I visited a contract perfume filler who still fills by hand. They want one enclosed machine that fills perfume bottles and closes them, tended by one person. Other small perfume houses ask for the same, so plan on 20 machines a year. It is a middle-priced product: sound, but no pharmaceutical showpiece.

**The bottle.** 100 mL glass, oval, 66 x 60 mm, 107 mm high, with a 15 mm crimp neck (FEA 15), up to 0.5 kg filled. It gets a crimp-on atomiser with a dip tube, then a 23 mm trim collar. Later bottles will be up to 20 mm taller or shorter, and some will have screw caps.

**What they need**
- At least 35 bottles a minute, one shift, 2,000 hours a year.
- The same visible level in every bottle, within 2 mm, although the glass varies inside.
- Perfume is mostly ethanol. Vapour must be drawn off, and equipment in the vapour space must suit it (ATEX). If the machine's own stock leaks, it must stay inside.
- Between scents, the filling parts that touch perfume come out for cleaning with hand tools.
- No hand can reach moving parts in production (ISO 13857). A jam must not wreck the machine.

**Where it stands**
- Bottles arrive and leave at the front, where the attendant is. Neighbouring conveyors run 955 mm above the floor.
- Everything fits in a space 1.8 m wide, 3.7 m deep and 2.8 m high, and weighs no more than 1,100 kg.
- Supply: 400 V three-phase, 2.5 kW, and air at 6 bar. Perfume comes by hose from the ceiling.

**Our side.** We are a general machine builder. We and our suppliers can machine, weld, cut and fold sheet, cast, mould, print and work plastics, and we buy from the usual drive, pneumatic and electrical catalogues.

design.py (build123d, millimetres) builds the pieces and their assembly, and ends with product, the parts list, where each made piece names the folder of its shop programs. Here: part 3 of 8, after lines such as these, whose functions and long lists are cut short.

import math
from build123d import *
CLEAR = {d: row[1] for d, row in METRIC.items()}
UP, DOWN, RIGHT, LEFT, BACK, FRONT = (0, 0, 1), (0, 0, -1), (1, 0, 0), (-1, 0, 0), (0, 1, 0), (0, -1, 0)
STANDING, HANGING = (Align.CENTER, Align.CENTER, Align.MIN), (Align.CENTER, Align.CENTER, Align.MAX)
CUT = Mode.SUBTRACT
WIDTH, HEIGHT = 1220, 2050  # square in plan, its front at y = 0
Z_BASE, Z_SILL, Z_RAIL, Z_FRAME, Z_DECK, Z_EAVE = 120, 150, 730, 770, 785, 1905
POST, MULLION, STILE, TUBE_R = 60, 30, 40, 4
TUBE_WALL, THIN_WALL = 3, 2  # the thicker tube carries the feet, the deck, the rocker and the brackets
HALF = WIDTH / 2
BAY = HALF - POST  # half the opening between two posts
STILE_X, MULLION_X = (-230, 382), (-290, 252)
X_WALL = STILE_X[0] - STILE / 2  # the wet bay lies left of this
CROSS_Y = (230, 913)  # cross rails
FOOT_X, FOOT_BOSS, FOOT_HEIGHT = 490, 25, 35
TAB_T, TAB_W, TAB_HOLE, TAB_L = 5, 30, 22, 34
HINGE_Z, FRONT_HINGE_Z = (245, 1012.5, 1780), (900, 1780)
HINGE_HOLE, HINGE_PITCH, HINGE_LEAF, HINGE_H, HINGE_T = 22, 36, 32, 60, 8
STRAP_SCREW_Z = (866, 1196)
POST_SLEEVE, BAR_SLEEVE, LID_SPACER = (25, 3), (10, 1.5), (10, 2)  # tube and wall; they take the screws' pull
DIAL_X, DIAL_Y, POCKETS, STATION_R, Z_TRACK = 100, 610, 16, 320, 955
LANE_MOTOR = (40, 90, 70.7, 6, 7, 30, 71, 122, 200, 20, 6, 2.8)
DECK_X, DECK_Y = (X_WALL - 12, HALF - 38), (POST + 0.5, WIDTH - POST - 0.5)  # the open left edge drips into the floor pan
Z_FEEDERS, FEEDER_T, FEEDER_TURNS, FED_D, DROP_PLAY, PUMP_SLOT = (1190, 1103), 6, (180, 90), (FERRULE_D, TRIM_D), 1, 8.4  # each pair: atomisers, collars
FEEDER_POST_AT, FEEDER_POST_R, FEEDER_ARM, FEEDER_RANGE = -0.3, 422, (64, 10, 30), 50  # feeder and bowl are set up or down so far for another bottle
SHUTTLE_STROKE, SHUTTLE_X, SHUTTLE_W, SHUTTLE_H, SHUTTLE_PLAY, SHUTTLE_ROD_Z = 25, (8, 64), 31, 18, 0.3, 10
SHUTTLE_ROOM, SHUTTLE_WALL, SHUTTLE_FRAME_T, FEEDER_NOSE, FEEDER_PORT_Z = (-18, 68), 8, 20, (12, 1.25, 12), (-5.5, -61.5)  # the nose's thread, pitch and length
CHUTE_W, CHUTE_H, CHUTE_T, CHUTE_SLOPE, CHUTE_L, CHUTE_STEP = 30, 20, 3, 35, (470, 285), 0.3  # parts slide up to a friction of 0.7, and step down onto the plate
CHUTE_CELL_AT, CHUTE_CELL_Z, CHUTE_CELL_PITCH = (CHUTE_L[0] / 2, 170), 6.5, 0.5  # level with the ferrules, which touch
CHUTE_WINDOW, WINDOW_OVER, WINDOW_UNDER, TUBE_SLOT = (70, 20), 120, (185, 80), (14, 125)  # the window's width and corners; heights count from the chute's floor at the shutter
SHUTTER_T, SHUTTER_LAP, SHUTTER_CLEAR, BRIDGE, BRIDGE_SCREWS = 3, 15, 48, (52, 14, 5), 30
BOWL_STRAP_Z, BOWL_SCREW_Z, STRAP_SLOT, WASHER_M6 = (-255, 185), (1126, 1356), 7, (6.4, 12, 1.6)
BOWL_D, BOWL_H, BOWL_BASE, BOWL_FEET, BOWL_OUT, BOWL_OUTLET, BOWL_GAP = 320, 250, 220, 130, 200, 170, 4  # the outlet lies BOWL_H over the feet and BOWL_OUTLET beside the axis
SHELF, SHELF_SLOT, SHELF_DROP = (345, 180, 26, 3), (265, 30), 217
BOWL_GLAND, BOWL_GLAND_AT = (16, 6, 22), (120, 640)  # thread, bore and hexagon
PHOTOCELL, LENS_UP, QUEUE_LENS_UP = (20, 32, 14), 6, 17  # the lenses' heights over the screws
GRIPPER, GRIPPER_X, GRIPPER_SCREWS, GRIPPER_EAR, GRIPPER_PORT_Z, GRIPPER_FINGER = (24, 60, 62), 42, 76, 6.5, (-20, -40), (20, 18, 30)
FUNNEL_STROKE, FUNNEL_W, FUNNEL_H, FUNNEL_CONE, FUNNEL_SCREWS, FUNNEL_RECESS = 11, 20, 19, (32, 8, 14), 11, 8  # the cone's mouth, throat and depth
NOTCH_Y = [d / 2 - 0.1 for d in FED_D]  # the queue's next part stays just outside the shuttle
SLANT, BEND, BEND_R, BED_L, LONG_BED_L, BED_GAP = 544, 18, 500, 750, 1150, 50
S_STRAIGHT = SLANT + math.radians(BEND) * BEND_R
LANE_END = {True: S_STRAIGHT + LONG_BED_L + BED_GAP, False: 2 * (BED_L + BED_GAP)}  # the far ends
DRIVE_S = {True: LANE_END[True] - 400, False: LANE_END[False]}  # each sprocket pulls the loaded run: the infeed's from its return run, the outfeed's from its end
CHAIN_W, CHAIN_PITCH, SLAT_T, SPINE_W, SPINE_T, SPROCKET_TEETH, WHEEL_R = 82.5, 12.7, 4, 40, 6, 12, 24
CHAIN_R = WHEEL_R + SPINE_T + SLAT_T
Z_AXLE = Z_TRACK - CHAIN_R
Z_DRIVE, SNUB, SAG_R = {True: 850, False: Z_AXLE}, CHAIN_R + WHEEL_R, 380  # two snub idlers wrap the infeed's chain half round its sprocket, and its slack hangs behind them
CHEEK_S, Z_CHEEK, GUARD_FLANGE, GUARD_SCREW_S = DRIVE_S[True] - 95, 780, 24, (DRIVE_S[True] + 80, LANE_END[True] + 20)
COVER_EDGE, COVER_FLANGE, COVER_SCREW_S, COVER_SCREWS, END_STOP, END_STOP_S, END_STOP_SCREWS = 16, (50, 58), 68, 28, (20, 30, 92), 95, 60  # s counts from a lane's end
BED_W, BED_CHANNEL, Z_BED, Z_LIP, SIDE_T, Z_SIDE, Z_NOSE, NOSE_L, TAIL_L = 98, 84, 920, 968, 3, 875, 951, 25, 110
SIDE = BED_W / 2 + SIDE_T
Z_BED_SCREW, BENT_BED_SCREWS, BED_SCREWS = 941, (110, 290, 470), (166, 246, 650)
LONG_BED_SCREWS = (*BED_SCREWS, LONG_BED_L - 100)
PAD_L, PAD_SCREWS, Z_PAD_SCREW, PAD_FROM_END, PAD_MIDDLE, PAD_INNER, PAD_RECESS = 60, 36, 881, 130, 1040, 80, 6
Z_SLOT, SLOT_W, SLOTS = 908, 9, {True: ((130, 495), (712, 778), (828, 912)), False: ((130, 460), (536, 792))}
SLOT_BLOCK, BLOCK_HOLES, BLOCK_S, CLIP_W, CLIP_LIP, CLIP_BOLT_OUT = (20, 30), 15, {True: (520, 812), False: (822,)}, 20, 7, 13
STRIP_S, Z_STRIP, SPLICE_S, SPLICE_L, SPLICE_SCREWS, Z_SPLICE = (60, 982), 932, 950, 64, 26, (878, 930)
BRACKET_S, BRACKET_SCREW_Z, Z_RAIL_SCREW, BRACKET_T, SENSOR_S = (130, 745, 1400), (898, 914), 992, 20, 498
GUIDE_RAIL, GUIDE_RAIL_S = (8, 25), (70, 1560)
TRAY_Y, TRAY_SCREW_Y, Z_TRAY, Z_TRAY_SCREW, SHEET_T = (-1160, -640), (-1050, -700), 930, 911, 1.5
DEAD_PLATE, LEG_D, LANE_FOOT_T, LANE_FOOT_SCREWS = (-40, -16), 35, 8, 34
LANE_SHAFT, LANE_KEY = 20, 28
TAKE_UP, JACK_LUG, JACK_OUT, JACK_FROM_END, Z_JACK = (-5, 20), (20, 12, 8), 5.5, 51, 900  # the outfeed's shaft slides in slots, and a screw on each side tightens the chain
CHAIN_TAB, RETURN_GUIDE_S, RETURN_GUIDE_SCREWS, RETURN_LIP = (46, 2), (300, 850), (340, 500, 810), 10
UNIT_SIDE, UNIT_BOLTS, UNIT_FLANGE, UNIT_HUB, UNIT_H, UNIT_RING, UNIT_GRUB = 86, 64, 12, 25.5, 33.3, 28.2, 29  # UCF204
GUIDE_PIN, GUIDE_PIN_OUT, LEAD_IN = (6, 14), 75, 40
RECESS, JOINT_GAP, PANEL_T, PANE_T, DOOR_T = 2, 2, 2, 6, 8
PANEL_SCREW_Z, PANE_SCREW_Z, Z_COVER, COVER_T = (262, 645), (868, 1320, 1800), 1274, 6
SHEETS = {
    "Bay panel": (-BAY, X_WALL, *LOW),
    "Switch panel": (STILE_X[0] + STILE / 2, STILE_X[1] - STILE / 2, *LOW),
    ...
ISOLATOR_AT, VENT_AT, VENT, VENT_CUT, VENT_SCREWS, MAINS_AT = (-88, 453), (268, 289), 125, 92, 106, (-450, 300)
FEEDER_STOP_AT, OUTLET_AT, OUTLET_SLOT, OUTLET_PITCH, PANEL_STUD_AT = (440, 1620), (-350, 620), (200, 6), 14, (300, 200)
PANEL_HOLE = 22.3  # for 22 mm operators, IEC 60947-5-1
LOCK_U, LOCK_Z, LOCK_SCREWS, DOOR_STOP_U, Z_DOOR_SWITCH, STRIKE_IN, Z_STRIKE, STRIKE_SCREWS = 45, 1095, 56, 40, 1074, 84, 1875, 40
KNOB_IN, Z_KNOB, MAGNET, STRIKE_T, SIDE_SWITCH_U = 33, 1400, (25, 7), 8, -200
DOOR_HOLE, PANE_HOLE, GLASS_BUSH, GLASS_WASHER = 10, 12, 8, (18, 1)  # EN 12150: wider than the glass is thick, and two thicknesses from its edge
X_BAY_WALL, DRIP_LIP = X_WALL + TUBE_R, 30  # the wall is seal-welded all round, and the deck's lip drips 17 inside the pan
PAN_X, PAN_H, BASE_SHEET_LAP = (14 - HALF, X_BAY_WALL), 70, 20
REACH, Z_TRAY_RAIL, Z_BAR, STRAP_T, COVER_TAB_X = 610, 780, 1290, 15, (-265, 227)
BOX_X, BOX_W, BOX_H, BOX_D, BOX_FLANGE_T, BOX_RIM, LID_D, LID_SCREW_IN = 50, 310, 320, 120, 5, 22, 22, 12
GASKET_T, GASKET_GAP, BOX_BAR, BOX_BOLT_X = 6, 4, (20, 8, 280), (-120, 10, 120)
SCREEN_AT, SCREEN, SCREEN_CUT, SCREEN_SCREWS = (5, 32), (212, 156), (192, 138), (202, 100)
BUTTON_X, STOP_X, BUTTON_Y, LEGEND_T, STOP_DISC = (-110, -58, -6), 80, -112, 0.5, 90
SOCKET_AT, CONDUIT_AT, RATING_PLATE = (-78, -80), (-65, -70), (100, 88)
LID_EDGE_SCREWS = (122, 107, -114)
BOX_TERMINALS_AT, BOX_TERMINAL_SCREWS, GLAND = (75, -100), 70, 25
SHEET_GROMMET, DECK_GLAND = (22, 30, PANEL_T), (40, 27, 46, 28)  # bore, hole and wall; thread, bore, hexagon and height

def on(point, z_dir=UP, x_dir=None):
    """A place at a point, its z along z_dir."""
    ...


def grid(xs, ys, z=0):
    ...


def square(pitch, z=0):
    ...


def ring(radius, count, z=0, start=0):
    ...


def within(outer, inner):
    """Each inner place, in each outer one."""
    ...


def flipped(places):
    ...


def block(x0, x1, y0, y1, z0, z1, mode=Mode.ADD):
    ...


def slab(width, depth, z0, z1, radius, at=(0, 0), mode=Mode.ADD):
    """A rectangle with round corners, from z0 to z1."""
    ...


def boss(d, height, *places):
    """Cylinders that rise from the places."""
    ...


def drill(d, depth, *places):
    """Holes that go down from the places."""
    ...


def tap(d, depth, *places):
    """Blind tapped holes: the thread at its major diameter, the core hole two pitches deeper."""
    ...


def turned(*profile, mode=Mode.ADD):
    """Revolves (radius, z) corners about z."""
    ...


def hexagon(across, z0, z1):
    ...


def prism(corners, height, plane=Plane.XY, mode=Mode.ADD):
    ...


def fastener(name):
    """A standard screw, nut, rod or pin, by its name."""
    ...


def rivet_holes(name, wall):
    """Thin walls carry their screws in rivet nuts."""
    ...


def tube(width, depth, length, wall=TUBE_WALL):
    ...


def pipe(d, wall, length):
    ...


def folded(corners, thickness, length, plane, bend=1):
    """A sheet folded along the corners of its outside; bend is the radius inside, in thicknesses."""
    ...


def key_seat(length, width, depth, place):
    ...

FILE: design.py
def shuttle(k):
    """Its notch takes one part, and its flank holds the queue back."""
    (x0, x1), notch = SHUTTLE_X, FED_D[k] + 2 * SHUTTLE_PLAY
    with BuildPart() as slide:
        slab(x1 - x0, SHUTTLE_W, 0, SHUTTLE_H, 2, ((x0 + x1) / 2, SHUTTLE_W / 2))
        key_seat(2 * NOTCH_Y[k] + notch, notch, SHUTTLE_H, Pos(SHUTTLE_STROKE, 0, SHUTTLE_H) * Rot(0, 0, 90))
        tap(4, 14, on((x1, SHUTTLE_W / 2, SHUTTLE_ROD_Z), RIGHT))
    return slide.part


def make_atomiser_shuttle():
    return shuttle(0)


def make_collar_shuttle():
    return shuttle(1)


def chute(k):
    """The floor's top lies on z = 0, and the chute rises toward -y. The atomisers hang between two rails, which are one piece turned end for end."""
    t, out, length = CHUTE_T, CHUTE_W / 2 + CHUTE_T, CHUTE_L[k]
    lean = (CHUTE_H - t) * math.tan(math.radians(CHUTE_SLOPE))
    start, ends = ([(PUMP_SLOT / 2, -t)], ((0, -lean), (-length, lean))) if k == 0 else ([(-out, CHUTE_H), (-out, -t)], ((0, -lean),))
    with BuildPart() as channel:
        folded([*start, (out, -t), (out, CHUTE_H)], t, length, Plane.XZ)
        for y, back in ends:
            prism([(y, t), (y, CHUTE_H), (y + back, CHUTE_H)], 2 * out, Plane.YZ.offset(-out), CUT)
        drill(5, t, chute_cell(k))
    return channel.part


def chute_cell(k):
    return on((CHUTE_W / 2 + CHUTE_T, -CHUTE_CELL_AT[k], CHUTE_CELL_Z), RIGHT)


def make_atomiser_chute():
    return chute(0)


def make_collar_chute():
    return chute(1)


def make_chute_photocell():
    with BuildPart() as cell:
        boss(5, 30, Pos(0, 0, -CHUTE_T))
        add(hexagon(7, 0, 2.5))  # its lock nut
    return cell.part


def bridge_screws(z):
    return grid((-BRIDGE_SCREWS / 2, BRIDGE_SCREWS / 2), [SHUTTER_CLEAR + BRIDGE[1] / 2], z)


def make_chute_bridge():
    """Welded astride a chute and screwed to its shutter, which so carries the chute's upper end; y is up."""
    (wide, high, thick), out = BRIDGE, CHUTE_W / 2 + CHUTE_T
    with BuildPart() as bridge:
        slab(wide, SHUTTER_CLEAR + high, -thick, 0, 3, (0, (SHUTTER_CLEAR + high) / 2))
        slab(2 * out, 2 * SHUTTER_CLEAR, -thick, 0, 2, mode=CUT)
        drill(5, thick, *bridge_screws(0))
    return bridge.part


def shutter(k):
    """Covers the pane's window at every setting; the origin is on the chute's floor, and y is up."""
    lap, (slot, deep) = FEEDER_RANGE + SHUTTER_LAP, TUBE_SLOT
    with BuildPart() as plate:
        block(MULLION / 2 - CHUTE_FOOT[k].X, CHUTE_WINDOW[0] / 2 + 25, -WINDOW_UNDER[k] - lap, WINDOW_OVER + lap, 0, SHUTTER_T)
        fillet(plate.edges().filter_by(Axis.Z).group_by(Axis.X)[-1], 10)
        slab(CHUTE_W + 2 * CHUTE_T + 2, SHUTTER_CLEAR + 5, 0, SHUTTER_T, 2, (0, (SHUTTER_CLEAR - 5) / 2), CUT)
        if k == 0:  # the dip tubes hang under the chute
            slab(slot, deep + slot, 0, SHUTTER_T, 5, (0, (slot - deep) / 2), CUT)
        drill(CLEAR[5], SHUTTER_T, *bridge_screws(SHUTTER_T))
    return plate.part


def make_atomiser_shutter():
    return shutter(0)


def make_collar_shutter():
    return shutter(1)


def make_bowl_strap():
    """Slides on a side mullion, and carries shutter and bowl."""
    with BuildPart() as strap:
        block(-MULLION / 2, MULLION / 2, -STRAP_T, 0, *BOWL_STRAP_Z)
        for z in BOWL_SCREW_Z:
            key_seat(2 * FEEDER_RANGE + STRAP_SLOT + 1, STRAP_SLOT, STRAP_T, on((0, 0, round(z - Z_GATES[1])), BACK, UP))
    return strap.part


def make_bowl_arm():
    with BuildPart() as bar:
        tube(MULLION, MULLION, BOWL_OUT + SHELF[1] / 2 - STRAP_T)
    return bar.part


def make_bowl_shelf():
    """A channel whose end is welded to the arm; its slots line the bowl up with the chute."""
    (length, wide, flange, t), (middle, slot) = SHELF, SHELF_SLOT
    with BuildPart() as shelf:
        folded([(wide / 2, -flange), (wide / 2, 0), (-wide / 2, 0), (-wide / 2, -flange)], t, length, Plane.YZ.offset(MULLION / 2))
        for place in within(Pos(middle), square(BOWL_FEET)):
            key_seat(slot, CLEAR[6], t, place)
    return shelf.part


def bowl(k):
    """Its outlet points along +y."""
    r, base, half, end = BOWL_D / 2, BOWL_BASE / 2, CHUTE_W / 2, BOWL_OUT + CHUTE_TIP[k].Y - BOWL_GAP
    steps = [corner for n in range(3) for corner in ((r - 3 - 15 * n, BOWL_H - 35 * n), (r - 18 - 15 * n, BOWL_H - 35 * n))]
    with BuildPart() as feeder:
        turned((0, 15), (base, 15), (base, 105), (60, 105), (60, 120), (r - 30, 120), (r, 150), (r, BOWL_H + 25), (r - 3, BOWL_H + 25), *steps, (r - 48, 145), (0, 160))
        boss(25, 15, *square(BOWL_FEET))
        drill(6, 12, *flipped(square(BOWL_FEET)))
        block(-BOWL_OUTLET - half - CHUTE_T, half + CHUTE_T - BOWL_OUTLET, -50, end, BOWL_H - CHUTE_T, BOWL_H + CHUTE_H)
        block(-BOWL_OUTLET - half, half - BOWL_OUTLET, -47, end, BOWL_H, BOWL_H + 25, CUT)
        if k == 0:
            block(-BOWL_OUTLET - PUMP_SLOT / 2, PUMP_SLOT / 2 - BOWL_OUTLET, 0, end, BOWL_H - CHUTE_T, BOWL_H, CUT)
    return feeder.part


def make_feeder_cylinder():
    """The nose points along +z, and the ports face +y."""
    thread, _, nose_l = FEEDER_NOSE
    with BuildPart() as body:
        turned((0, -67), (7.5, -67), (7.5, -56), (5.65, -56), (5.65, -11), (7.5, -11), (7.5, 0), (thread / 2, 0), (thread / 2, nose_l), (2.05, nose_l), (2.05, -45), (0, -45))
        for z in FEEDER_PORT_Z:
            block(-5, 5, 7, 8, z - 5.5, z + 5.5, CUT)
            drill(5, 4.5, on((0, 7, z), BACK))
    return body.part


def make_feeder_rod():
    with BuildPart() as rod:
        boss(4, 73, Pos(0, 0, -45))
    return rod.part


def finger_head(length, play):
    """The T that slides in the gripper's underside, which is z = 0."""
    block(-6 - play, 6 + play, -length / 2, length / 2, 0, 6, CUT if play else Mode.ADD)
    block(-9 - play, 9 + play, -length / 2, length / 2, 6, 12 + play, CUT if play else Mode.ADD)


def make_gripper():
    thick, wide, high = GRIPPER
    with BuildPart() as body:
        slab(thick, wide, 0, high, 2)
        slab(thick, GRIPPER_SCREWS + 14, high - GRIPPER_EAR, high, 5)
        finger_head(wide, 0.05)
        drill(CLEAR[5], GRIPPER_EAR, *ring(GRIPPER_SCREWS / 2, 2, high, 90))
        drill(5, 5, *[on((thick / 2, 0, high + z), RIGHT) for z in GRIPPER_PORT_Z])
    return body.part


def make_gripper_finger():
    wide, deep, length = GRIPPER_FINGER
    with BuildPart() as finger:
        finger_head(deep, 0)
        block(-6, 6, -deep / 2, deep / 2, -1, 0)
        slab(wide, deep, -length, -1, 2)
        drill(4, 11, *flipped(ring(FUNNEL_SCREWS / 2, 2, -length)))
    return finger.part

def funnel(side):
    """One half of the funnel that leads the dip tube into the bottle; the origin is on its axis when it is shut."""
    (mouth, throat, deep), end = FUNNEL_CONE, GRIPPER_X + GRIPPER_FINGER[0] / 2
    screws = within(Pos(GRIPPER_X, side * FUNNEL_W / 2), flipped(ring(FUNNEL_SCREWS / 2, 2)))
    with BuildPart() as half:
        slab(end + FUNNEL_W, FUNNEL_W - 0.2, 0, FUNNEL_H, 2, ((end - FUNNEL_W) / 2, side * FUNNEL_W / 2))
        turned((0, 0), (throat / 2, 0), (throat / 2, FUNNEL_H - deep), (mouth / 2, FUNNEL_H), (0, FUNNEL_H), mode=CUT)
        drill(CLEAR[4], FUNNEL_H, *screws)
        drill(8, FUNNEL_RECESS, *screws)
    return half.part


def make_inner_funnel():
    return funnel(1)


def make_outer_funnel():
    return funnel(-1)


# ---- Lanes

def lane(s, bent, z=0, side=0):
    """A place on a lane, in the lane's own frame: -y points away from the dial."""
    if not bent or s <= SLANT:
        return Pos(side, -s, z)
    turn = math.degrees((min(s, S_STRAIGHT) - SLANT) / BEND_R)
    return Pos(BEND_R, -SLANT, z) * Rot(0, 0, turn) * Pos(side - BEND_R, min(S_STRAIGHT - s, 0))


def flank(s, bent, z, side, out=SIDE):
    """A place on a lane's left (-1) or right (1) side, its z pointing outward."""
    return lane(s, bent, z) * on((side * out, 0, 0), (side, 0, 0), (0, side, 0))


def strip(x0, x1, s0, s1, z0, z1, bent, mode=Mode.ADD):
    """A bar that follows the lane."""
    marks = [s0, *[s for s in (SLANT, S_STRAIGHT) if bent and s0 < s < s1], s1]
    at = lambda s, x: lane(s, bent, z0, x).position
    edges = [Edge.make_line(at(s, x0), at(s, x1)) for s in (s0, s1)]
    for a, b in zip(marks, marks[1:]):
        for x in (x0, x1):
            edges.append(Edge.make_three_point_arc(at(a, x), at((a + b) / 2, x), at(b, x)) if bent and SLANT < (a + b) / 2 < S_STRAIGHT else Edge.make_line(at(a, x), at(b, x)))
    extrude(Face(Wire(edges)), z1 - z0, dir=UP, mode=mode)


def bed_screws(bent):
    if bent:
        return [*BENT_BED_SCREWS, *[S_STRAIGHT + s for s in LONG_BED_SCREWS]]
    return [start + s for start in (BED_GAP, BED_GAP + BED_L) for s in BED_SCREWS]


def pads(bent):
    return PAD_INNER, PAD_MIDDLE, DRIVE_S[bent] - PAD_FROM_END


def drive_idlers():
    """The infeed's two snub idlers and its tail idler, as (s, z)."""
    return (DRIVE_S[True] - SNUB, Z_AXLE - SNUB), (DRIVE_S[True] + SNUB, Z_AXLE - SNUB), (LANE_END[True], Z_AXLE)


def cover_screws(side, out):
    """From a lane's end."""
    return [flank(COVER_SCREW_S, False, Z_AXLE + z, side, out) for z in (-COVER_SCREWS / 2, COVER_SCREWS / 2)]


def tray_screws(bent):
    start = (LANES[bent] * lane(S_STRAIGHT, bent)).position.Y + S_STRAIGHT
    return [start - y for y in TRAY_SCREW_Y]


def side_plate(name, bent, side):
    end, middle, hole = LANE_END[bent], 0 if bent else sum(TAKE_UP) / 2, lambda s, z: flank(s, bent, z, side)
    bolt, pitch = (6, LANE_MOTOR[2]) if side > 0 else (10, UNIT_BOLTS)  # the motor is on the right, the bearing on the left
    with BuildPart() as plate:
        strip(side * BED_W / 2, side * SIDE, -NOSE_L, end + TAIL_L, Z_SIDE, Z_LIP, bent)
        strip(-SIDE, SIDE, -NOSE_L, BED_GAP, Z_NOSE, Z_LIP, bent, CUT)
        drill(CLEAR[6], SIDE_T, hole(0, Z_AXLE))
        drill(CLEAR[5], SIDE_T, *[hole(s, Z_BED_SCREW) for s in bed_screws(bent)], *[hole(s + d, Z_PAD_SCREW) for s in pads(bent) for d in (-PAD_SCREWS / 2, PAD_SCREWS / 2)])
        if bent:  # a cheek takes the drive and hides the chain's slack
            strip(side * BED_W / 2, side * SIDE, CHEEK_S, end + TAIL_L, Z_CHEEK, Z_SIDE, bent)
            drill(CLEAR[5], SIDE_T, *[hole(s, Z_PAD_SCREW) for s in RETURN_GUIDE_SCREWS], *[hole(s, Z_CHEEK + GUARD_FLANGE / 2) for s in GUARD_SCREW_S])
            drill(CLEAR[6], SIDE_T, *[hole(*at) for at in drive_idlers()])
        shaft = hole(DRIVE_S[bent] + middle, Z_DRIVE[bent])
        for d, places in ((LANE_SHAFT + 15, [shaft]), (CLEAR[bolt], within(shaft, square(pitch))), (CLEAR[5], within(lane(end + middle, bent), cover_screws(side, SIDE)))):
            if bent:
                drill(d, SIDE_T, *places)
            else:
                for place in places:
                    key_seat(TAKE_UP[1] - TAKE_UP[0] + d, d, SIDE_T, place)
        rivet_holes(name, SIDE_T)
        if side < 0:
            for a, b in SLOTS[bent]:
                key_seat(b - a, SLOT_W, SIDE_T, hole((a + b) / 2, Z_SLOT))
    return plate.part


def make_infeed_left_side():
    return side_plate("Infeed left side", True, -1)


def make_infeed_right_side():
    return side_plate("Infeed right side", True, 1)


def make_outfeed_left_side():
    return side_plate("Outfeed left side", False, -1)


def make_outfeed_right_side():
    return side_plate("Outfeed right side", False, 1)


def bed(s0, s1, screws, bent, lead_in=False):
    """The chain's wear bed; its lips guide the pucks."""
    under = Z_TRACK - SLAT_T
    with BuildPart() as wear:
        strip(-BED_W / 2, BED_W / 2, s0, s1, Z_BED, Z_LIP, bent)
        strip(-BED_CHANNEL / 2, BED_CHANNEL / 2, s0, s1, under, Z_LIP, bent, CUT)
        strip(-SPINE_W / 2 - 0.5, SPINE_W / 2 + 0.5, s0, s1, under - SPINE_T - 1, under, bent, CUT)
        strip(-CHAIN_TAB[0] / 2 - 0.5, CHAIN_TAB[0] / 2 + 0.5, s0, s1, under - SPINE_T - 1, under - SPINE_T + CHAIN_TAB[1] + 1, bent, CUT)  # holds the chain's tabs down
        if lead_in:
            mouth, channel = BED_W / 2 - 1.5, BED_CHANNEL / 2
            prism([(-mouth, 0), (-channel, -LEAD_IN), (channel, -LEAD_IN), (mouth, 0)], Z_LIP - under, Plane.XY.offset(under), CUT)
        tap(5, 19, *[flank(s, bent, Z_BED_SCREW, side, BED_W / 2) for s in screws for side in (-1, 1)])
    return wear.part


def make_bent_bed():
    return bed(BED_GAP, S_STRAIGHT, BENT_BED_SCREWS, True)


def make_straight_bed():
    return bed(0, BED_L, BED_SCREWS, False, lead_in=True)


def make_long_bed():
    return bed(0, LONG_BED_L, LONG_BED_SCREWS, False)


def drive_loop(r):
    """The infeed chain's way from the first snub idler to the top of the tail idler, at its radius r on the sprocket: lines and arcs through (s, z) points."""
    (first, second, tail), sprocket, back, sag = [Vector(at) for at in drive_idlers()], Vector(DRIVE_S[True], Z_DRIVE[True]), SNUB - r, SAG_R + r - WHEEL_R
    span, to_snub, to_tail = tail - second, SAG_R + CHAIN_R, SAG_R - WHEEL_R
    centre = second + span.normalized().rotate(Axis.Z, math.degrees(math.acos((to_snub**2 + span.length**2 - to_tail**2) / (2 * to_snub * span.length)))) * to_snub
    leaves, arrives = second + (centre - second).normalized() * back, tail + (tail - centre).normalized() * r
    return [
        (first + (0, back), first + Vector(1, 1).normalized() * back, first + (back, 0)), (first + (back, 0), sprocket - (r, 0)), (sprocket - (r, 0), sprocket - (0, r), sprocket + (r, 0)),
        (sprocket + (r, 0), second - (back, 0)), (second - (back, 0), second + (0, back), leaves), (leaves, centre - (0, sag), arrives), (arrives, tail + (r, 0), tail + (0, r)),
    ]


def chain(bent):
    """A closed side-flexing plastic chain, with hold-down tabs."""
    end, drawn = LANE_END[bent], 3 * CHAIN_PITCH
    runs = {1: end, -1: drive_idlers()[0][0] if bent else end}
    with BuildPart() as loop:
        for width, inside, outside in ((CHAIN_W, CHAIN_R - SLAT_T, CHAIN_R), (SPINE_W, WHEEL_R, CHAIN_R - SLAT_T), (CHAIN_TAB[0], WHEEL_R, WHEEL_R + CHAIN_TAB[1])):
            strip(-width / 2, width / 2, 0, runs[1], Z_AXLE + inside, Z_AXLE + outside, bent)
            strip(-width / 2, width / 2, 0, runs[-1], Z_AXLE - outside, Z_AXLE - inside, bent)
            for place in [lane(0, bent, Z_AXLE)] + [lane(end, bent, Z_AXLE) * Rot(0, 0, 180)] * (not bent):
                section = Face(Wire.make_polygon([(x, 0, z) for x, z in ((-width / 2, inside), (width / 2, inside), (width / 2, outside), (-width / 2, outside))]))
                add(place * Solid.revolve(section, 180, -Axis.X))
            if bent:
                inner, outer = drive_loop(inside), drive_loop(outside)
                parts = [[lane(p.X, True, p.Y, -width / 2).position for p in part] for part in (*inner, *outer, (inner[0][0], outer[0][0]), (inner[-1][-1], outer[-1][-1]))]
                band = Face(Wire([Edge.make_line(*part) if len(part) == 2 else Edge.make_three_point_arc(*part) for part in parts]))
                extrude(band, width, dir=lane(end, True).x_axis.direction)
        with Locations(*[lane(drawn * (k + 0.5), bent, Z_AXLE + s * (CHAIN_R - 1)) for s, run in runs.items() for k in range(int(run / drawn))]):
            Box(CHAIN_W + 2, 1.5, 2, mode=CUT)
    return loop.part


def make_return_pad():
    """Spaces the side plates, and carries the chain's return run."""
    top = Z_AXLE - CHAIN_R
    with BuildPart() as pad:
        block(-BED_W / 2, BED_W / 2, -PAD_L / 2, PAD_L / 2, Z_SIDE, top)
        drill(CLEAR[10], top - Z_SIDE, Pos(0, 0, top))
        drill(18, PAD_RECESS, Pos(0, 0, top))
        tap(5, 11, *[flank(s, False, Z_PAD_SCREW, side, BED_W / 2) for s in (-PAD_SCREWS / 2, PAD_SCREWS / 2) for side in (-1, 1)])
    return pad.part


def make_return_guide():
    """Carries the infeed chain's return run round the bend."""
    floor = Z_AXLE - CHAIN_R
    with BuildPart() as guide:
        strip(-BED_W / 2, BED_W / 2, *RETURN_GUIDE_S, Z_SIDE, floor + RETURN_LIP, True)
        strip(-BED_CHANNEL / 2, BED_CHANNEL / 2, *RETURN_GUIDE_S, floor, floor + RETURN_LIP, True, CUT)
        tap(5, 19, *[flank(s, True, Z_PAD_SCREW, side, BED_W / 2) for s in RETURN_GUIDE_SCREWS for side in (-1, 1)])
    return guide.part


def make_jack_lug():
    """Welded to a side plate at y = 0."""
    wide, high, thick = JACK_LUG
    with BuildPart() as lug:
        block(-wide / 2, wide / 2, 0, high, -thick, 0)
        fillet(lug.edges().filter_by(Axis.Z).group_by(Axis.Y)[-1], 4)
        drill(5, thick, Pos(0, JACK_OUT))
    return lug.part


def make_idler_axle():
    with BuildPart() as axle:
        boss(15.9, BED_W, Pos(0, 0, -BED_W / 2))
        tap(6, 15, Pos(0, 0, BED_W / 2), on((0, 0, -BED_W / 2), DOWN))
    return axle.part


def make_idler():
    end, rim = BED_W / 2 - 0.3, SPINE_W / 2
    with BuildPart() as idler:
        turned((8, -end), (14, -end), (14, -rim), (WHEEL_R, -rim), (WHEEL_R, rim), (14, rim), (14, end), (8, end))
    return idler.part


def make_dead_plate():
    """Bridges the gap between chain and dial."""
    out, (s0, s1), low = SIDE + SHEET_T, DEAD_PLATE, Z_AXLE - 12
    with BuildPart() as plate:
        folded([(out, low), (out, Z_TRACK), (-out, Z_TRACK), (-out, low)], SHEET_T, s1 - s0, Plane.XZ.offset(s0))
        for side in (-1, 1):
            block(side * SIDE, side * out, -s1, -12, low, Z_AXLE + 14)
        drill(CLEAR[6], SHEET_T, *[flank(0, False, Z_AXLE, side, out) for side in (-1, 1)])
    return plate.part


def lane_cover(name, bottom):
    """Shuts a lane's far end, and carries the pucks over the wheel to where another conveyor can butt up."""
    t, w, (start, deep) = SHEET_T, BED_W / 2, COVER_FLANGE
    with BuildPart() as cover:
        folded([(-COVER_EDGE, Z_TRACK), (-TAIL_L, Z_TRACK), (-TAIL_L, bottom)], t, 2 * (w - 2 * t), Plane.YZ.offset(2 * t - w))
        folded([(w, Z_TRACK - deep), (w, Z_TRACK), (-w, Z_TRACK), (-w, Z_TRACK - deep)], t, TAIL_L - 2 * t - start, Plane.XZ.offset(start))
        for s in (-1, 1):  # its tongue passes between the bearings' nuts
            block(s * BED_CHANNEL / 2, s * w, 2 * t - start, 0, Z_TRACK - t, Z_TRACK, CUT)
        rivet_holes(name, t)
    return cover.part


def make_infeed_cover():
    return lane_cover("Infeed cover", Z_CHEEK)


def make_outfeed_cover():
    return lane_cover("Outfeed cover", Z_SIDE)


def make_end_stop():
    """Holds the finished pucks back until they are taken off; it is unscrewed where another conveyor follows."""
    thick, high, length = END_STOP
    with BuildPart() as stop:
        block(-thick / 2, thick / 2, 0, high, -length / 2, length / 2)
        drill(CLEAR[5], high, *[on((0, high, z), BACK) for z in (-END_STOP_SCREWS / 2, END_STOP_SCREWS / 2)])
    return stop.part


def make_drive_guard():
    """Shuts the infeed's drive from below and from the dial's side; s counts from the cheeks' edge nearest the dial."""
    t, w, length, top = SHEET_T, BED_W / 2, LANE_END[True] + TAIL_L - CHEEK_S - 2 * SHEET_T, Z_CHEEK + GUARD_FLANGE
    with BuildPart() as guard:
        folded([(-length, Z_CHEEK), (0, Z_CHEEK), (0, Z_AXLE - CHAIN_R - 3)], t, 2 * (w - 2 * t), Plane.YZ.offset(2 * t - w))
        folded([(-w, top), (-w, Z_CHEEK), (w, Z_CHEEK), (w, top)], t, length - 2 * t, Plane.XZ.offset(2 * t))
        rivet_holes("Drive guard", t)
    return guard.part


def make_guide_pin():
    """Leads the puck between lane and pocket."""
    with BuildPart() as pin:
        boss(*GUIDE_PIN)
    return pin.part


def make_lane_shaft():
    """The origin is in the lane's middle, z toward the motor."""
    r, start, end = LANE_SHAFT / 2, -SIDE - 34, SIDE + LANE_MOTOR[5] + LANE_MOTOR[6]
    with BuildPart() as shaft:
        turned((0, start), (r - 1, start), (r, start + 1), (r, end - 1), (r - 1, end), (0, end))
        for z in (0, end - LANE_MOTOR[6] / 2):
            key_seat(LANE_KEY, LANE_MOTOR[10], 3.5, on((0, LANE_SHAFT / 2, z), BACK, UP))
    return shaft.part


def make_sprocket():
    with BuildPart() as sprocket:
        boss(2 * WHEEL_R, SPINE_W, Pos(0, 0, -SPINE_W / 2))
        drill(6, SPINE_W, *ring(WHEEL_R, SPROCKET_TEETH, SPINE_W / 2, 180 / SPROCKET_TEETH))
        boss(40, 16, Pos(0, 0, SPINE_W / 2))
        drill(LANE_SHAFT, 60, Pos(0, 0, 36))
        block(-LANE_MOTOR[10] / 2, LANE_MOTOR[10] / 2, 0, LANE_SHAFT / 2 + LANE_MOTOR[11], -30, 40, CUT)
        drill(6, 12, on((0, -20, 29), FRONT))
    return sprocket.part


def make_lane_bearing():
    with BuildPart() as housing:
        slab(UNIT_SIDE, UNIT_SIDE, 0, UNIT_FLANGE, 10)
        boss(60, UNIT_HUB)
        drill(UNIT_RING + 0.1, UNIT_HUB, Pos(0, 0, UNIT_HUB))
        drill(36.1, 8.1, Pos(0, 0, 19.05))
        drill(12, UNIT_FLANGE, *square(UNIT_BOLTS, UNIT_FLANGE))
    return housing.part


def make_lane_ring():
    r = UNIT_RING / 2
    with BuildPart() as inner:
        turned((LANE_SHAFT / 2, 2.3), (r, 2.3), (r, 11), (18, 11), (18, 19), (r, 19), (r, UNIT_H), (LANE_SHAFT / 2, UNIT_H))
        drill(6, 7, on((0, -r, UNIT_GRUB), FRONT))
    return inner.part


def make_lane_foot():
    with BuildPart() as foot:
        with BuildSketch() as outline:
            RegularPolygon(LANE_FOOT_SCREWS + 28, 3, rotation=90)
            fillet(outline.vertices(), 14)
        extrude(amount=LANE_FOOT_T)
        drill(CLEAR[8], LANE_FOOT_T, *ring(LANE_FOOT_SCREWS, 3, LANE_FOOT_T, 90))
    return foot.part


def make_lane_post():
    height = Z_SIDE - Z_DECK - LANE_FOOT_T
    with BuildPart() as post:
        boss(LEG_D, height)
        tap(10, 23, Pos(0, 0, height))
    return post.part


def make_lane_leg():
    height = Z_SIDE - Z_BASE + 10
    with BuildPart() as leg:
        boss(LEG_D, height)
        tap(10, 23, Pos(0, 0, height))
        tap(16, 45, Rot(180, 0, 0))
    return leg.part


def make_rail_strip():
    with BuildPart() as rail:
        strip(-SIDE - SIDE_T, -SIDE, *STRIP_S, Z_STRIP, Z_LIP, True)
        drill(CLEAR[5], SIDE_T, *[flank(s, True, Z_BED_SCREW, -1, SIDE + SIDE_T) for s in bed_screws(True) if s < STRIP_S[1]])
    return rail.part


def make_splice_plate():
    with BuildPart() as plate:
        slab(SPLICE_L, Z_SPLICE[1] - Z_SPLICE[0], 0, SIDE_T, 3)
        drill(CLEAR[5], SIDE_T, *ring(SPLICE_SCREWS / 2, 2, SIDE_T))
    return plate.part


def make_slot_block():
    """Sawn along z; +x points away from the lane, and +y up."""
    side, length = SLOT_BLOCK
    with BuildPart() as seat:
        block(0, side, -side / 2, side / 2, -length / 2, length / 2)
        drill(CLEAR[5], side, on((side, 0, -BLOCK_HOLES / 2), RIGHT))
        drill(5, side, on((CLIP_BOLT_OUT, side / 2, BLOCK_HOLES / 2), BACK))
    return seat.part


def make_rail_clip():
    """Its foot is bolted to a slot block, and its lip holds the bed's edge down."""
    t, foot, top, web = SHEET_T, SLOT_BLOCK[0] / 2, Z_LIP - Z_SLOT + SHEET_T, SIDE_T + SHEET_T
    with BuildPart() as clip:
        folded([(web + t, top / 2), (web + t, top), (-CLIP_LIP, top)], t, CLIP_W, Plane.XY.offset(-CLIP_W / 2))
        folded([(web, top / 2), (web, foot), (SLOT_BLOCK[0], foot)], t, CLIP_W, Plane.XY.offset(-CLIP_W / 2))
        drill(CLEAR[5], t, on((CLIP_BOLT_OUT, foot + t, 0), BACK))
    return clip.part


def make_guide_clip():
    """Lies over a bracket and the guide rail; the origin is on its screw."""
    top = GUIDE_RAIL[1] / 2 + PANEL_T
    with BuildPart() as clip:
        folded([(PANEL_T, -10), (PANEL_T, top), (-BRACKET_T - GUIDE_RAIL[0], top)], PANEL_T, CLIP_W, Plane.XY.offset(-CLIP_W / 2))
        drill(CLEAR[5], PANEL_T, on((PANEL_T, 0, 0), RIGHT))
    return clip.part


def make_rail_bracket():
    """Stands on a side plate; y is the height over the floor."""
    with BuildPart() as bracket:
        with BuildSketch() as outline:
            Polygon((-30, BRACKET_SCREW_Z[0] - 14), (30, BRACKET_SCREW_Z[0] - 14), (14, Z_RAIL_SCREW + 10), (-14, Z_RAIL_SCREW + 10), align=None)
            fillet(outline.vertices(), 6)
        extrude(amount=BRACKET_T)
        drill(CLEAR[5], BRACKET_T, *grid([0], (*BRACKET_SCREW_Z, Z_RAIL_SCREW), BRACKET_T))
    return bracket.part


def make_guide_rail():
    (thick, high), (s0, s1) = GUIDE_RAIL, GUIDE_RAIL_S
    with BuildPart() as rail:
        block(-thick / 2, thick / 2, -high / 2, high / 2, 0, s1 - s0)
        drill(5, thick, *[on((thick / 2, 0, s - s0), RIGHT) for s in BRACKET_S])
    return rail.part


def make_photocell():
    with BuildPart() as cell:
        slab(*PHOTOCELL[:2], 0, PHOTOCELL[2], 2)
        boss(12, 1.5, Pos(0, LENS_UP, PHOTOCELL[2]))
        drill(5, 12, Rot(180, 0, 0))
    return cell.part


def make_queue_photocell():
    """Its lens lies on the side of its screw, and looks over the bracket and across the outfeed."""
    wide, high, deep = PHOTOCELL
    with BuildPart() as cell:
        slab(wide, high, 0, deep, 2, (0, QUEUE_LENS_UP / 2))
        boss(12, 1.5, on((0, QUEUE_LENS_UP, 0), DOWN))
        drill(5, 12, Rot(180, 0, 0))
    return cell.part


def make_parts_tray():
    """Between the lanes; x and z are the machine's."""
    x0, x1, low = TRAY_X[0], TRAY_X[1], Z_TRAY_SCREW - 10
    with BuildPart() as tray:
        folded([(x1, low), (x1, Z_TRAY), (x0, Z_TRAY), (x0, low)], SHEET_T, TRAY_Y[1] - TRAY_Y[0], Plane.XZ.offset(-TRAY_Y[1]))
        ends = [TRAY_Y[0], *[y + d for y in TRAY_SCREW_Y for d in (-20, 20)], TRAY_Y[1]]
        for y0, y1 in zip(ends[::2], ends[1::2]):  # only four lugs are bent down
            block(x0, x0 + 5, y0, y1, low, Z_TRAY, CUT)
            block(x1 - 5, x1, y0, y1, low, Z_TRAY, CUT)
        drill(CLEAR[5], SHEET_T, *[on((x, y, Z_TRAY_SCREW), out) for x, out in ((x0, LEFT), (x1, RIGHT)) for y in TRAY_SCREW_Y])
    return tray.part


def make_parts_cup():
    with BuildPart() as cup:
        turned((0, 0), (31, 0), (36, 58), (38, 58), (38, 62), (34.5, 62), (29.5, 2), (0, 2))
    return cup.part


# ---- Panels, panes and doors

def sheet_screws(name, z=0):
    u0, u1, _, _, _, heights = SHEETS[name]
    return [Pos(u, v, z) * Rot(0, 0, turn) for u, turn in ((u0 + TAB_HOLE, 0), (u1 - TAB_HOLE, 180)) for v in heights]


def infill(name):
    """A sheet that fills its opening; x runs along the cabinet's face, y is the height."""
    u0, u1, v0, v1, t, _ = SHEETS[name]
    slab(u1 - u0 - 2 * JOINT_GAP, v1 - v0 - 2 * JOINT_GAP, 0, t, 3, ((u0 + u1) / 2, (v0 + v1) / 2))
    drill(CLEAR[5] if name in PANELS else PANE_HOLE, t, *sheet_screws(name, t))


def plain_sheet(name):
    with BuildPart() as sheet:
        infill(name)
    return sheet.part


def make_bay_panel():
    return plain_sheet("Bay panel")


def make_corner_panel():
    return plain_sheet("Corner panel")


def make_side_panel():
    with BuildPart() as panel:
        infill("Side panel")
        drill(BOWL_GLAND[0] + 0.3, PANEL_T, Pos(*BOWL_GLAND_AT, PANEL_T))
    return panel.part


def make_switch_panel():
    with BuildPart() as panel:
        infill("Switch panel")
        drill(PANEL_HOLE, PANEL_T, Pos(*ISOLATOR_AT, PANEL_T))
        slab(VENT_CUT, VENT_CUT, 0, PANEL_T, 3, VENT_AT, CUT)
        drill(CLEAR[4], PANEL_T, *within(Pos(*VENT_AT), square(VENT_SCREWS, PANEL_T)))
    return panel.part


def make_rear_panel():
    with BuildPart() as panel:
        infill("Rear panel")
        drill(GLAND + 0.3, PANEL_T, Pos(*MAINS_AT, PANEL_T))
        drill(BOWL_GLAND[0] + 0.3, PANEL_T, Pos(*BOWL_GLAND_AT, PANEL_T))
        for place in within(Pos(*OUTLET_AT, PANEL_T), grid([0], [OUTLET_PITCH * k for k in range(-3, 4)])):
            key_seat(*OUTLET_SLOT, PANEL_T, place)  # the fan's air leaves here
    return panel.part


def feed_pane(name, k):
    """A chute passes through it, clear of the glass at every setting, and an emergency stop sits over the bowl."""
    (wide, corner), under = CHUTE_WINDOW, WINDOW_UNDER[k]
    with BuildPart() as pane:
        infill(name)
        slab(wide, WINDOW_OVER + under, 0, PANE_T, corner, (CHUTE_FOOT[k].X, Z_GATES[k] + (WINDOW_OVER - under) / 2), CUT)
        drill(PANEL_HOLE, PANE_T, Pos(*FEEDER_STOP_AT, PANE_T))
    return pane.part


def glass_screw(length, glass_t):
    """A button head screw M5 in its captive nylon bush, which keeps the steel off the glass."""
    d, thick = GLASS_WASHER
    with BuildPart() as cushioned:
        add(Pos(0, 0, thick) * fastener(f"ISO7380 M5x{length}"))
        boss(d, thick)
        boss(GLASS_BUSH, glass_t - 0.5, Rot(180, 0, 0))
    return cushioned.part


def door(edge, bottom, hinges, *holes):
    """The hinge's axis is at x = 0, and the door shuts at x = edge; y is the height."""
    width, strike = edge - 1 - JOINT_GAP, within(Pos(edge - STRIKE_IN, Z_STRIKE), ring(STRIKE_SCREWS / 2, 2))
    with BuildPart() as glass:
        slab(width, Z_EAVE - bottom - 2 * JOINT_GAP, -DOOR_T, 0, 3, (1 + width / 2, (Z_EAVE + bottom) / 2))
        drill(DOOR_HOLE, DOOR_T, *grid([HINGE_HOLE], [z + d for z in hinges for d in (-HINGE_PITCH / 2, HINGE_PITCH / 2)]), *strike, *holes)
    return glass.part


def make_side_door():
    """The interlock's lead takes the hole between its screws."""
    return door(BAY - 1, Z_SILL, HINGE_Z, *grid([BAY - 1 - LOCK_U], (LOCK_Z - LOCK_SCREWS / 2, LOCK_Z, LOCK_Z + LOCK_SCREWS / 2)))


def upper_door(mullion):
    edge = BAY - 1 - mullion - MULLION / 2
    return door(edge, Z_FRAME, FRONT_HINGE_Z, Pos(edge - KNOB_IN, Z_KNOB))


def make_front_door():
    return upper_door(MULLION_X[1])


def make_service_door():
    """Opens on the closing heads."""
    return upper_door(0)


def hinge_leaf(side):
    """The leaf on the post (-1) or on the door (1); the pin lies along y, over z = 0."""
    pin, holes = on((0, -HINGE_H / 2, HINGE_T), BACK), grid([side * HINGE_HOLE], (-HINGE_PITCH / 2, HINGE_PITCH / 2), HINGE_T)
    with BuildPart() as leaf:
        slab(HINGE_LEAF - 1, HINGE_H, 0, HINGE_T, 2, (side * (HINGE_LEAF + 1) / 2, 0))
        boss(13, HINGE_H, pin)
        if side < 0:
            drill(13.6, HINGE_H / 2, pin * Pos(0, 0, 0.75 * HINGE_H))
            boss(5, HINGE_H, pin)
            drill(CLEAR[5], HINGE_T, *holes)
            drill(10.5, 4, *holes)
        else:
            drill(13.6, HINGE_H / 4 + 0.2, pin * Pos(0, 0, HINGE_H), pin * Pos(0, 0, HINGE_H / 4 + 0.2))
            drill(5.1, HINGE_H, pin * Pos(0, 0, HINGE_H))
            drill(5, HINGE_T, *holes)
    return leaf.part


def lock_half(height):
    with BuildPart() as half:
        slab(2 * LOCK_U - 3, height, 0, 26, 5)
        chamfer(half.faces().sort_by(Axis.Z)[-1].edges(), 2)
        drill(5, 12, *flipped(ring(LOCK_SCREWS / 2, 2, 0, 90)))
    return half.part


def make_door_strike():
    with BuildPart() as strike:
        slab(STRIKE_SCREWS + 30, 45, 0, STRIKE_T, 3)
        drill(5, STRIKE_T, *ring(STRIKE_SCREWS / 2, 2, STRIKE_T))
    return strike.part


def make_door_magnet():
    with BuildPart() as pot:
        boss(*MAGNET)
        boss(5, 8, Pos(0, 0, -8))
    return pot.part


def make_door_knob():
    with BuildPart() as knob:
        turned((0, 0), (9, 0), (8, 12), (16, 18), (16, 23), (12, 27), (0, 28))
        drill(5, 9, Rot(180, 0, 0))
    return knob.part


def make_door_switch():
    """Its end lies against the frame, which keeps it from turning."""
    with BuildPart() as switch:
        slab(79, 42, 0, 25, 3, (79 / 2 + 0.2 - TAB_HOLE, 0))
        drill(CLEAR[5], 25, Pos(0, 0, 25))
    return switch.part


def make_switch_actuator():
    with BuildPart() as tag:
        slab(36, 30, 1 - TAB_T, 0, 3)
    return tag.part


def make_weld_stud():
    """M6 x 16 to ISO 13918."""
    with BuildPart() as earth:
        turned((0, 0), (3.75, 0), (3.75, 1), (3, 1), (3, 15.4), (2.4, 16), (0, 16))
    return earth.part


def make_floor_pan():
    """The wet bay's floor holds 25 L, more than the tank; it is drawn upside down."""
    with BuildPart() as tray:
        pan(PAN_X[1] - PAN_X[0], 2 * BAY - 2 * JOINT_GAP, PAN_H, PANEL_T)
    return tray.part


def make_bay_wall():
    """Parts the wet bay from the electrics; x and y are the machine's y and z."""
    with BuildPart() as wall:
        block(POST, WIDTH - POST, Z_BASE, Z_RAIL, 0, SHEET_T)
        for y in CROSS_Y:
            slab(POST + 0.4, 2 * (Z_SILL - Z_BASE) + 0.4, 0, SHEET_T, TUBE_R, (y, Z_BASE), CUT)  # over the foot rails
    return wall.part


def make_drip_lip():
    """Hangs from the deck's open edge, so that no spill creeps back under it."""
    with BuildPart() as lip:
        block(*DECK_Y, Z_DECK - DRIP_LIP, Z_DECK, -SHEET_T, 0)
    return lip.part


def make_base_sheet():
    """Closes the drive bay from below; x and y are the machine's."""
    x0, x1 = X_WALL - BASE_SHEET_LAP / 2, BAY + BASE_SHEET_LAP
    with BuildPart() as sheet:
        slab(x1 - x0, 2 * (BAY + BASE_SHEET_LAP), 0, SHEET_T, 3, ((x0 + x1) / 2, HALF))
        drill(FOOT_BOSS + 25, SHEET_T, *grid([FOOT_X], CROSS_Y, SHEET_T))
    return sheet.part


def grommet(bore, hole, wall):
    with BuildPart() as rubber:
        turned((bore / 2, -2), (hole / 2 + 1, -2), (hole / 2 + 1, 0), (hole / 2, 0), (hole / 2, wall), (hole / 2 + 4, wall), (hole / 2 + 3, wall + 3), (bore / 2, wall + 3))
    return rubber.part


def cable_gland(thread, bore, across):
    r = across / 2 - 1.5
    with BuildPart() as gland:
        turned((0, -10), (thread / 2, -10), (thread / 2, 0), (r, 0), (r, 22), (r - 5, 28), (0, 28))
        add(hexagon(across, 0, 6))
        drill(bore, 40, Pos(0, 0, 28))
    return gland.part


def make_deck_gland():
    thread, bore, across, high = DECK_GLAND
    with BuildPart() as gland:
        turned((0, -24), (thread / 2, -24), (thread / 2, 0), (22, 0), (22, high - 6), (17, high), (0, high))
        add(hexagon(across, 0, 7))
        drill(bore, high + 24, Pos(0, 0, high))
    return gland.part


def lock_nut(thread, across, wall):
    """Sits behind a sheet of that thickness."""
    with BuildPart() as nut:
        add(hexagon(across, -wall - 7, -wall))
        drill(thread, 7, Pos(0, 0, -wall))
    return nut.part


# ---- Control frame and box

def mitre(z, x, y, keep):
    """Cuts a tube at 45 degrees through its axis at z; it is shortest toward (x, y). keep: 1 for what lies above, -1 below."""
    split(bisect_by=Plane(origin=(0, 0, z), z_dir=(-x, -y, keep)), keep=Keep.TOP)


def make_tray_rail():
    with BuildPart() as rail:
        tube(MULLION, MULLION, REACH - STRAP_T, THIN_WALL)
        mitre(MULLION / 2, 0, 1, 1)
    return rail.part


def upright(inward):
    length = Z_BAR - Z_TRAY_RAIL
    with BuildPart() as post:
        tube(MULLION, MULLION, length, THIN_WALL)
        mitre(MULLION / 2, 0, 1, 1)
        mitre(length - MULLION / 2, inward, 0, -1)
    return post.part


def make_left_upright():
    return upright(1)


def make_right_upright():
    return upright(-1)


def make_top_bar():
    length = MULLION_X[1] - MULLION_X[0] + MULLION
    with BuildPart() as bar:
        tube(MULLION, MULLION, length, THIN_WALL)
        mitre(MULLION / 2, 0, -1, 1)
        mitre(length - MULLION / 2, 0, -1, -1)
        drill(BAR_SLEEVE[0], MULLION, *[on((0, MULLION / 2, BOX_X + x - MULLION_X[0] + MULLION / 2), BACK) for x in BOX_BOLT_X])
    return bar.part


def make_bar_sleeve():
    return pipe(*BAR_SLEEVE, MULLION)


def make_tray_bar():
    with BuildPart() as bar:
        tube(MULLION, MULLION, MULLION_X[1] - MULLION_X[0] - MULLION, THIN_WALL)
    return bar.part

def make_strap():
    with BuildPart() as strap:
        block(-MULLION / 2, MULLION / 2, -STRAP_T, 0, Z_TRAY_RAIL, Z_COVER)
        drill(CLEAR[6], STRAP_T, *[on((0, 0, z), BACK) for z in STRAP_SCREW_Z])
    return strap.part


def make_drip_tray():
    (x0, x1), front = MULLION_X, 20 - REACH
    with BuildPart() as tray:
        block(x0 + 5, x1 - 5, front, -STRAP_T - 4, 0, SHEET_T)
        for x in MULLION_X:
            slab(MULLION + 12, MULLION + 12, 0, SHEET_T, 3, (x, MULLION / 2 - REACH), CUT)
    return tray.part


def make_tunnel_cover():
    (x0, x1), front = MULLION_X, MULLION + 1 - REACH
    with BuildPart() as cover:
        slab(x1 - x0 + MULLION, -front - 1, 0, COVER_T, 3, ((x0 + x1) / 2, (front - 1) / 2))
        drill(PANE_HOLE, COVER_T, *[Pos(p.position.X, p.position.Y, COVER_T) for p in COVER_TABS])
        drill(SHEET_GROMMET[1] + 10, COVER_T, Pos(BOX_X + CONDUIT_AT[0], -REACH - CONDUIT_AT[1], COVER_T))
    return cover.part


def pan(width, height, depth, t):
    """A face on z = 0 with four walls folded toward -z; the corners are welded."""
    w, h = width / 2, height / 2
    folded([(w, -depth), (w, 0), (-w, 0), (-w, -depth)], t, 2 * (h - 2 * t), Plane.XZ.offset(2 * t - h))
    folded([(h, -depth), (h, 0), (-h, 0), (-h, -depth)], t, 2 * (w - 2 * t), Plane.YZ.offset(2 * t - w))
    for s in (-1, 1):
        block(s * (w - t), s * w, t + 0.2 - h, h - t - 0.2, -depth, -3 * t)
        block(t + 0.2 - w, w - t - 0.2, s * (h - t), s * h, -depth, -3 * t)


def lid_screws(z):
    return grid((LID_SCREW_IN - BOX_W / 2, BOX_W / 2 - LID_SCREW_IN), (40 - BOX_H / 2, BOX_H / 2 - 40), z)


def lid_edge_screws():
    return [on((BOX_W / 2, y, -LID_D / 2), RIGHT) for y in LID_EDGE_SCREWS]


def screen_screws(z=0):
    return within(Pos(*SCREEN_AT), grid(*[(-v / 2, v / 2) for v in SCREEN_SCREWS], z))


def make_control_box():
    with BuildPart() as box:
        pan(BOX_W, BOX_H, BOX_D, SHEET_T)
        slab(*SCREEN_CUT, -SHEET_T, 0, 1, SCREEN_AT, CUT)
        drill(CLEAR[3], SHEET_T, *screen_screws())
        drill(PANEL_HOLE, SHEET_T, *grid((*BUTTON_X, STOP_X), [BUTTON_Y]), on((-BOX_W / 2, *SOCKET_AT), LEFT))
        drill(SHEET_GROMMET[1], SHEET_T, on((CONDUIT_AT[0], -BOX_H / 2, CONDUIT_AT[1]), FRONT))
        drill(CLEAR[6], SHEET_T, *[on((x, -BOX_H / 2, -MULLION / 2), FRONT) for x in BOX_BOLT_X])
        drill(CLEAR[4], SHEET_T, *within(on((BOX_TERMINALS_AT[0], -BOX_H / 2, BOX_TERMINALS_AT[1]), FRONT, RIGHT), ring(BOX_TERMINAL_SCREWS / 2, 2)))
    return box.part


def make_box_bar():
    """Welded to the box's floor, it takes the three bolts."""
    wide, thick, length = BOX_BAR
    with BuildPart() as bar:
        block(-wide / 2, wide / 2, 0, thick, -length / 2, length / 2)
        drill(6, thick, *[on((0, thick, x), BACK) for x in BOX_BOLT_X])
    return bar.part


def box_rim(thickness, hole):
    with BuildPart() as rim:
        slab(BOX_W, BOX_H, 0, thickness, 2)
        slab(BOX_W - 2 * BOX_RIM, BOX_H - 2 * BOX_RIM, 0, thickness, 6, mode=CUT)
        drill(hole, thickness, *lid_screws(thickness))
    return rim.part


def make_box_flange():
    return box_rim(BOX_FLANGE_T, 5)


def make_box_gasket():
    return box_rim(GASKET_T, LID_SPACER[0] + 1)


def make_lid_spacer():
    return pipe(*LID_SPACER, GASKET_GAP + LID_D - SHEET_T)


def make_box_lid():
    with BuildPart() as lid:
        pan(BOX_W, BOX_H, LID_D, SHEET_T)
        drill(CLEAR[5], SHEET_T, *lid_screws(0))
        drill(CLEAR[3], SHEET_T, *lid_edge_screws())
    return lid.part


def make_box_terminals():
    with BuildPart() as terminals:
        slab(BOX_TERMINAL_SCREWS + 20, 24, 0, 22, 2)
        drill(5, 4, *grid(range(-40, 41, 10), [0], 22))
        drill(4, 10, *flipped(ring(BOX_TERMINAL_SCREWS / 2, 2)))
    return terminals.part


def make_touch_panel():
    with BuildPart() as panel:
        slab(*SCREEN, 0, 8, 3)
        chamfer(panel.faces().sort_by(Axis.Z)[-1].edges(), 1.5)
        slab(SCREEN_CUT[0] - 2, SCREEN_CUT[1] - 2, -45, 0, 2)
        block(-82, 98, -57, 57, 7, 8, CUT)
        with Locations(*grid((-92, 88), (-42, -21, 0, 21, 42), 7)):
            Cylinder(7, 1.6, align=STANDING)  # keys
        drill(3, 6, *flipped(within(Pos(*SCREEN_AT).inverse(), screen_screws())))
    return panel.part


def make_touch_screen():
    with BuildPart() as screen:
        block(-82, 98, -57, 57, 7, 8)
        drill(14, 1, *grid([88], (-42, -21, 0, 21, 42), 8))
    return screen.part


def barrel():
    """The threaded neck of a 22 mm operator."""
    boss(22, 14, Pos(0, 0, -14))


def make_button_bezel():
    with BuildPart() as bezel:
        turned((0, 0), (14.75, 0), (14.75, 9), (13, 11), (11.3, 11), (11.3, 4), (0, 4))
        barrel()
    return bezel.part


def make_button_cap():
    with BuildPart() as cap:
        turned((0, 4), (11.25, 4), (11.25, 11), (10, 12), (0, 12))
    return cap.part


def contact_block(width, height, depth):
    """Screws onto the operator's neck, behind the panel."""
    with BuildPart() as contacts:
        boss(29, 10, Pos(0, 0, -PANEL_T - 10))
        slab(width, height, -depth, -PANEL_T - 10, 2)
        drill(22, 14, Pos(0, 0, -PANEL_T))
        drill(5, 3, *flipped(grid((-width / 4, width / 4), (6 - height / 2, height / 2 - 6), -depth)))  # terminals
    return contacts.part


def make_stop_collar():
    with BuildPart() as collar:
        turned((0, 0), (14.75, 0), (14.75, 11), (12, 16), (0, 16))
        barrel()
    return collar.part


def make_stop_mushroom():
    with BuildPart() as head:
        turned((0, 16), (11, 16), (12, 24), (20, 32), (20, 37), (17, 40), (0, 42))
    return head.part


def make_legend_plate():
    with BuildPart() as plate:
        slab(30, 48, 0, LEGEND_T, 2, (0, 9))
        drill(PANEL_HOLE, LEGEND_T, Pos(0, 0, LEGEND_T))
    return plate.part


def make_stop_disc():
    return pipe(STOP_DISC, (STOP_DISC - PANEL_HOLE) / 2, LEGEND_T)


def make_rating_plate():
    with BuildPart() as plate:
        slab(*RATING_PLATE, 0, 0.8, 4)
    return plate.part


def make_service_socket():
    with BuildPart() as socket:
        turned((0, 0), (17, 0), (17, 4), (14, 4), (14, 7), (15, 7), (15, 19), (13, 21), (0, 21))
        slab(14, 20, 0, 3, 4, (0, 18))  # the cap's strap
        barrel()
    return socket.part


def make_isolator_plate():
    with BuildPart() as plate:
        slab(62, 62, 0, 10, 4)
        barrel()
    return plate.part


def make_isolator_knob():
    with BuildPart() as knob:
        turned((0, 10), (28, 10), (28, 24), (25, 27), (0, 27))
        slab(13, 58, 27, 42, 6, (0, -4))
    return knob.part


def make_filter_fan():
    with BuildPart() as fan:
        slab(VENT, VENT, 0, 14, 4)
        with Locations(*[Pos(0, 11 * k, 13) * Rot(-35, 0, 0) for k in range(-4, 5)]):
            Box(VENT - 16, 5, 14, mode=CUT)  # louvres
        slab(VENT_CUT - 1, VENT_CUT - 1, -42, 0, 3)
        drill(VENT_CUT - 8, 52, on((0, 0, -42), DOWN))
        drill(4, 9, *flipped(square(VENT_SCREWS)))
    return fan.part
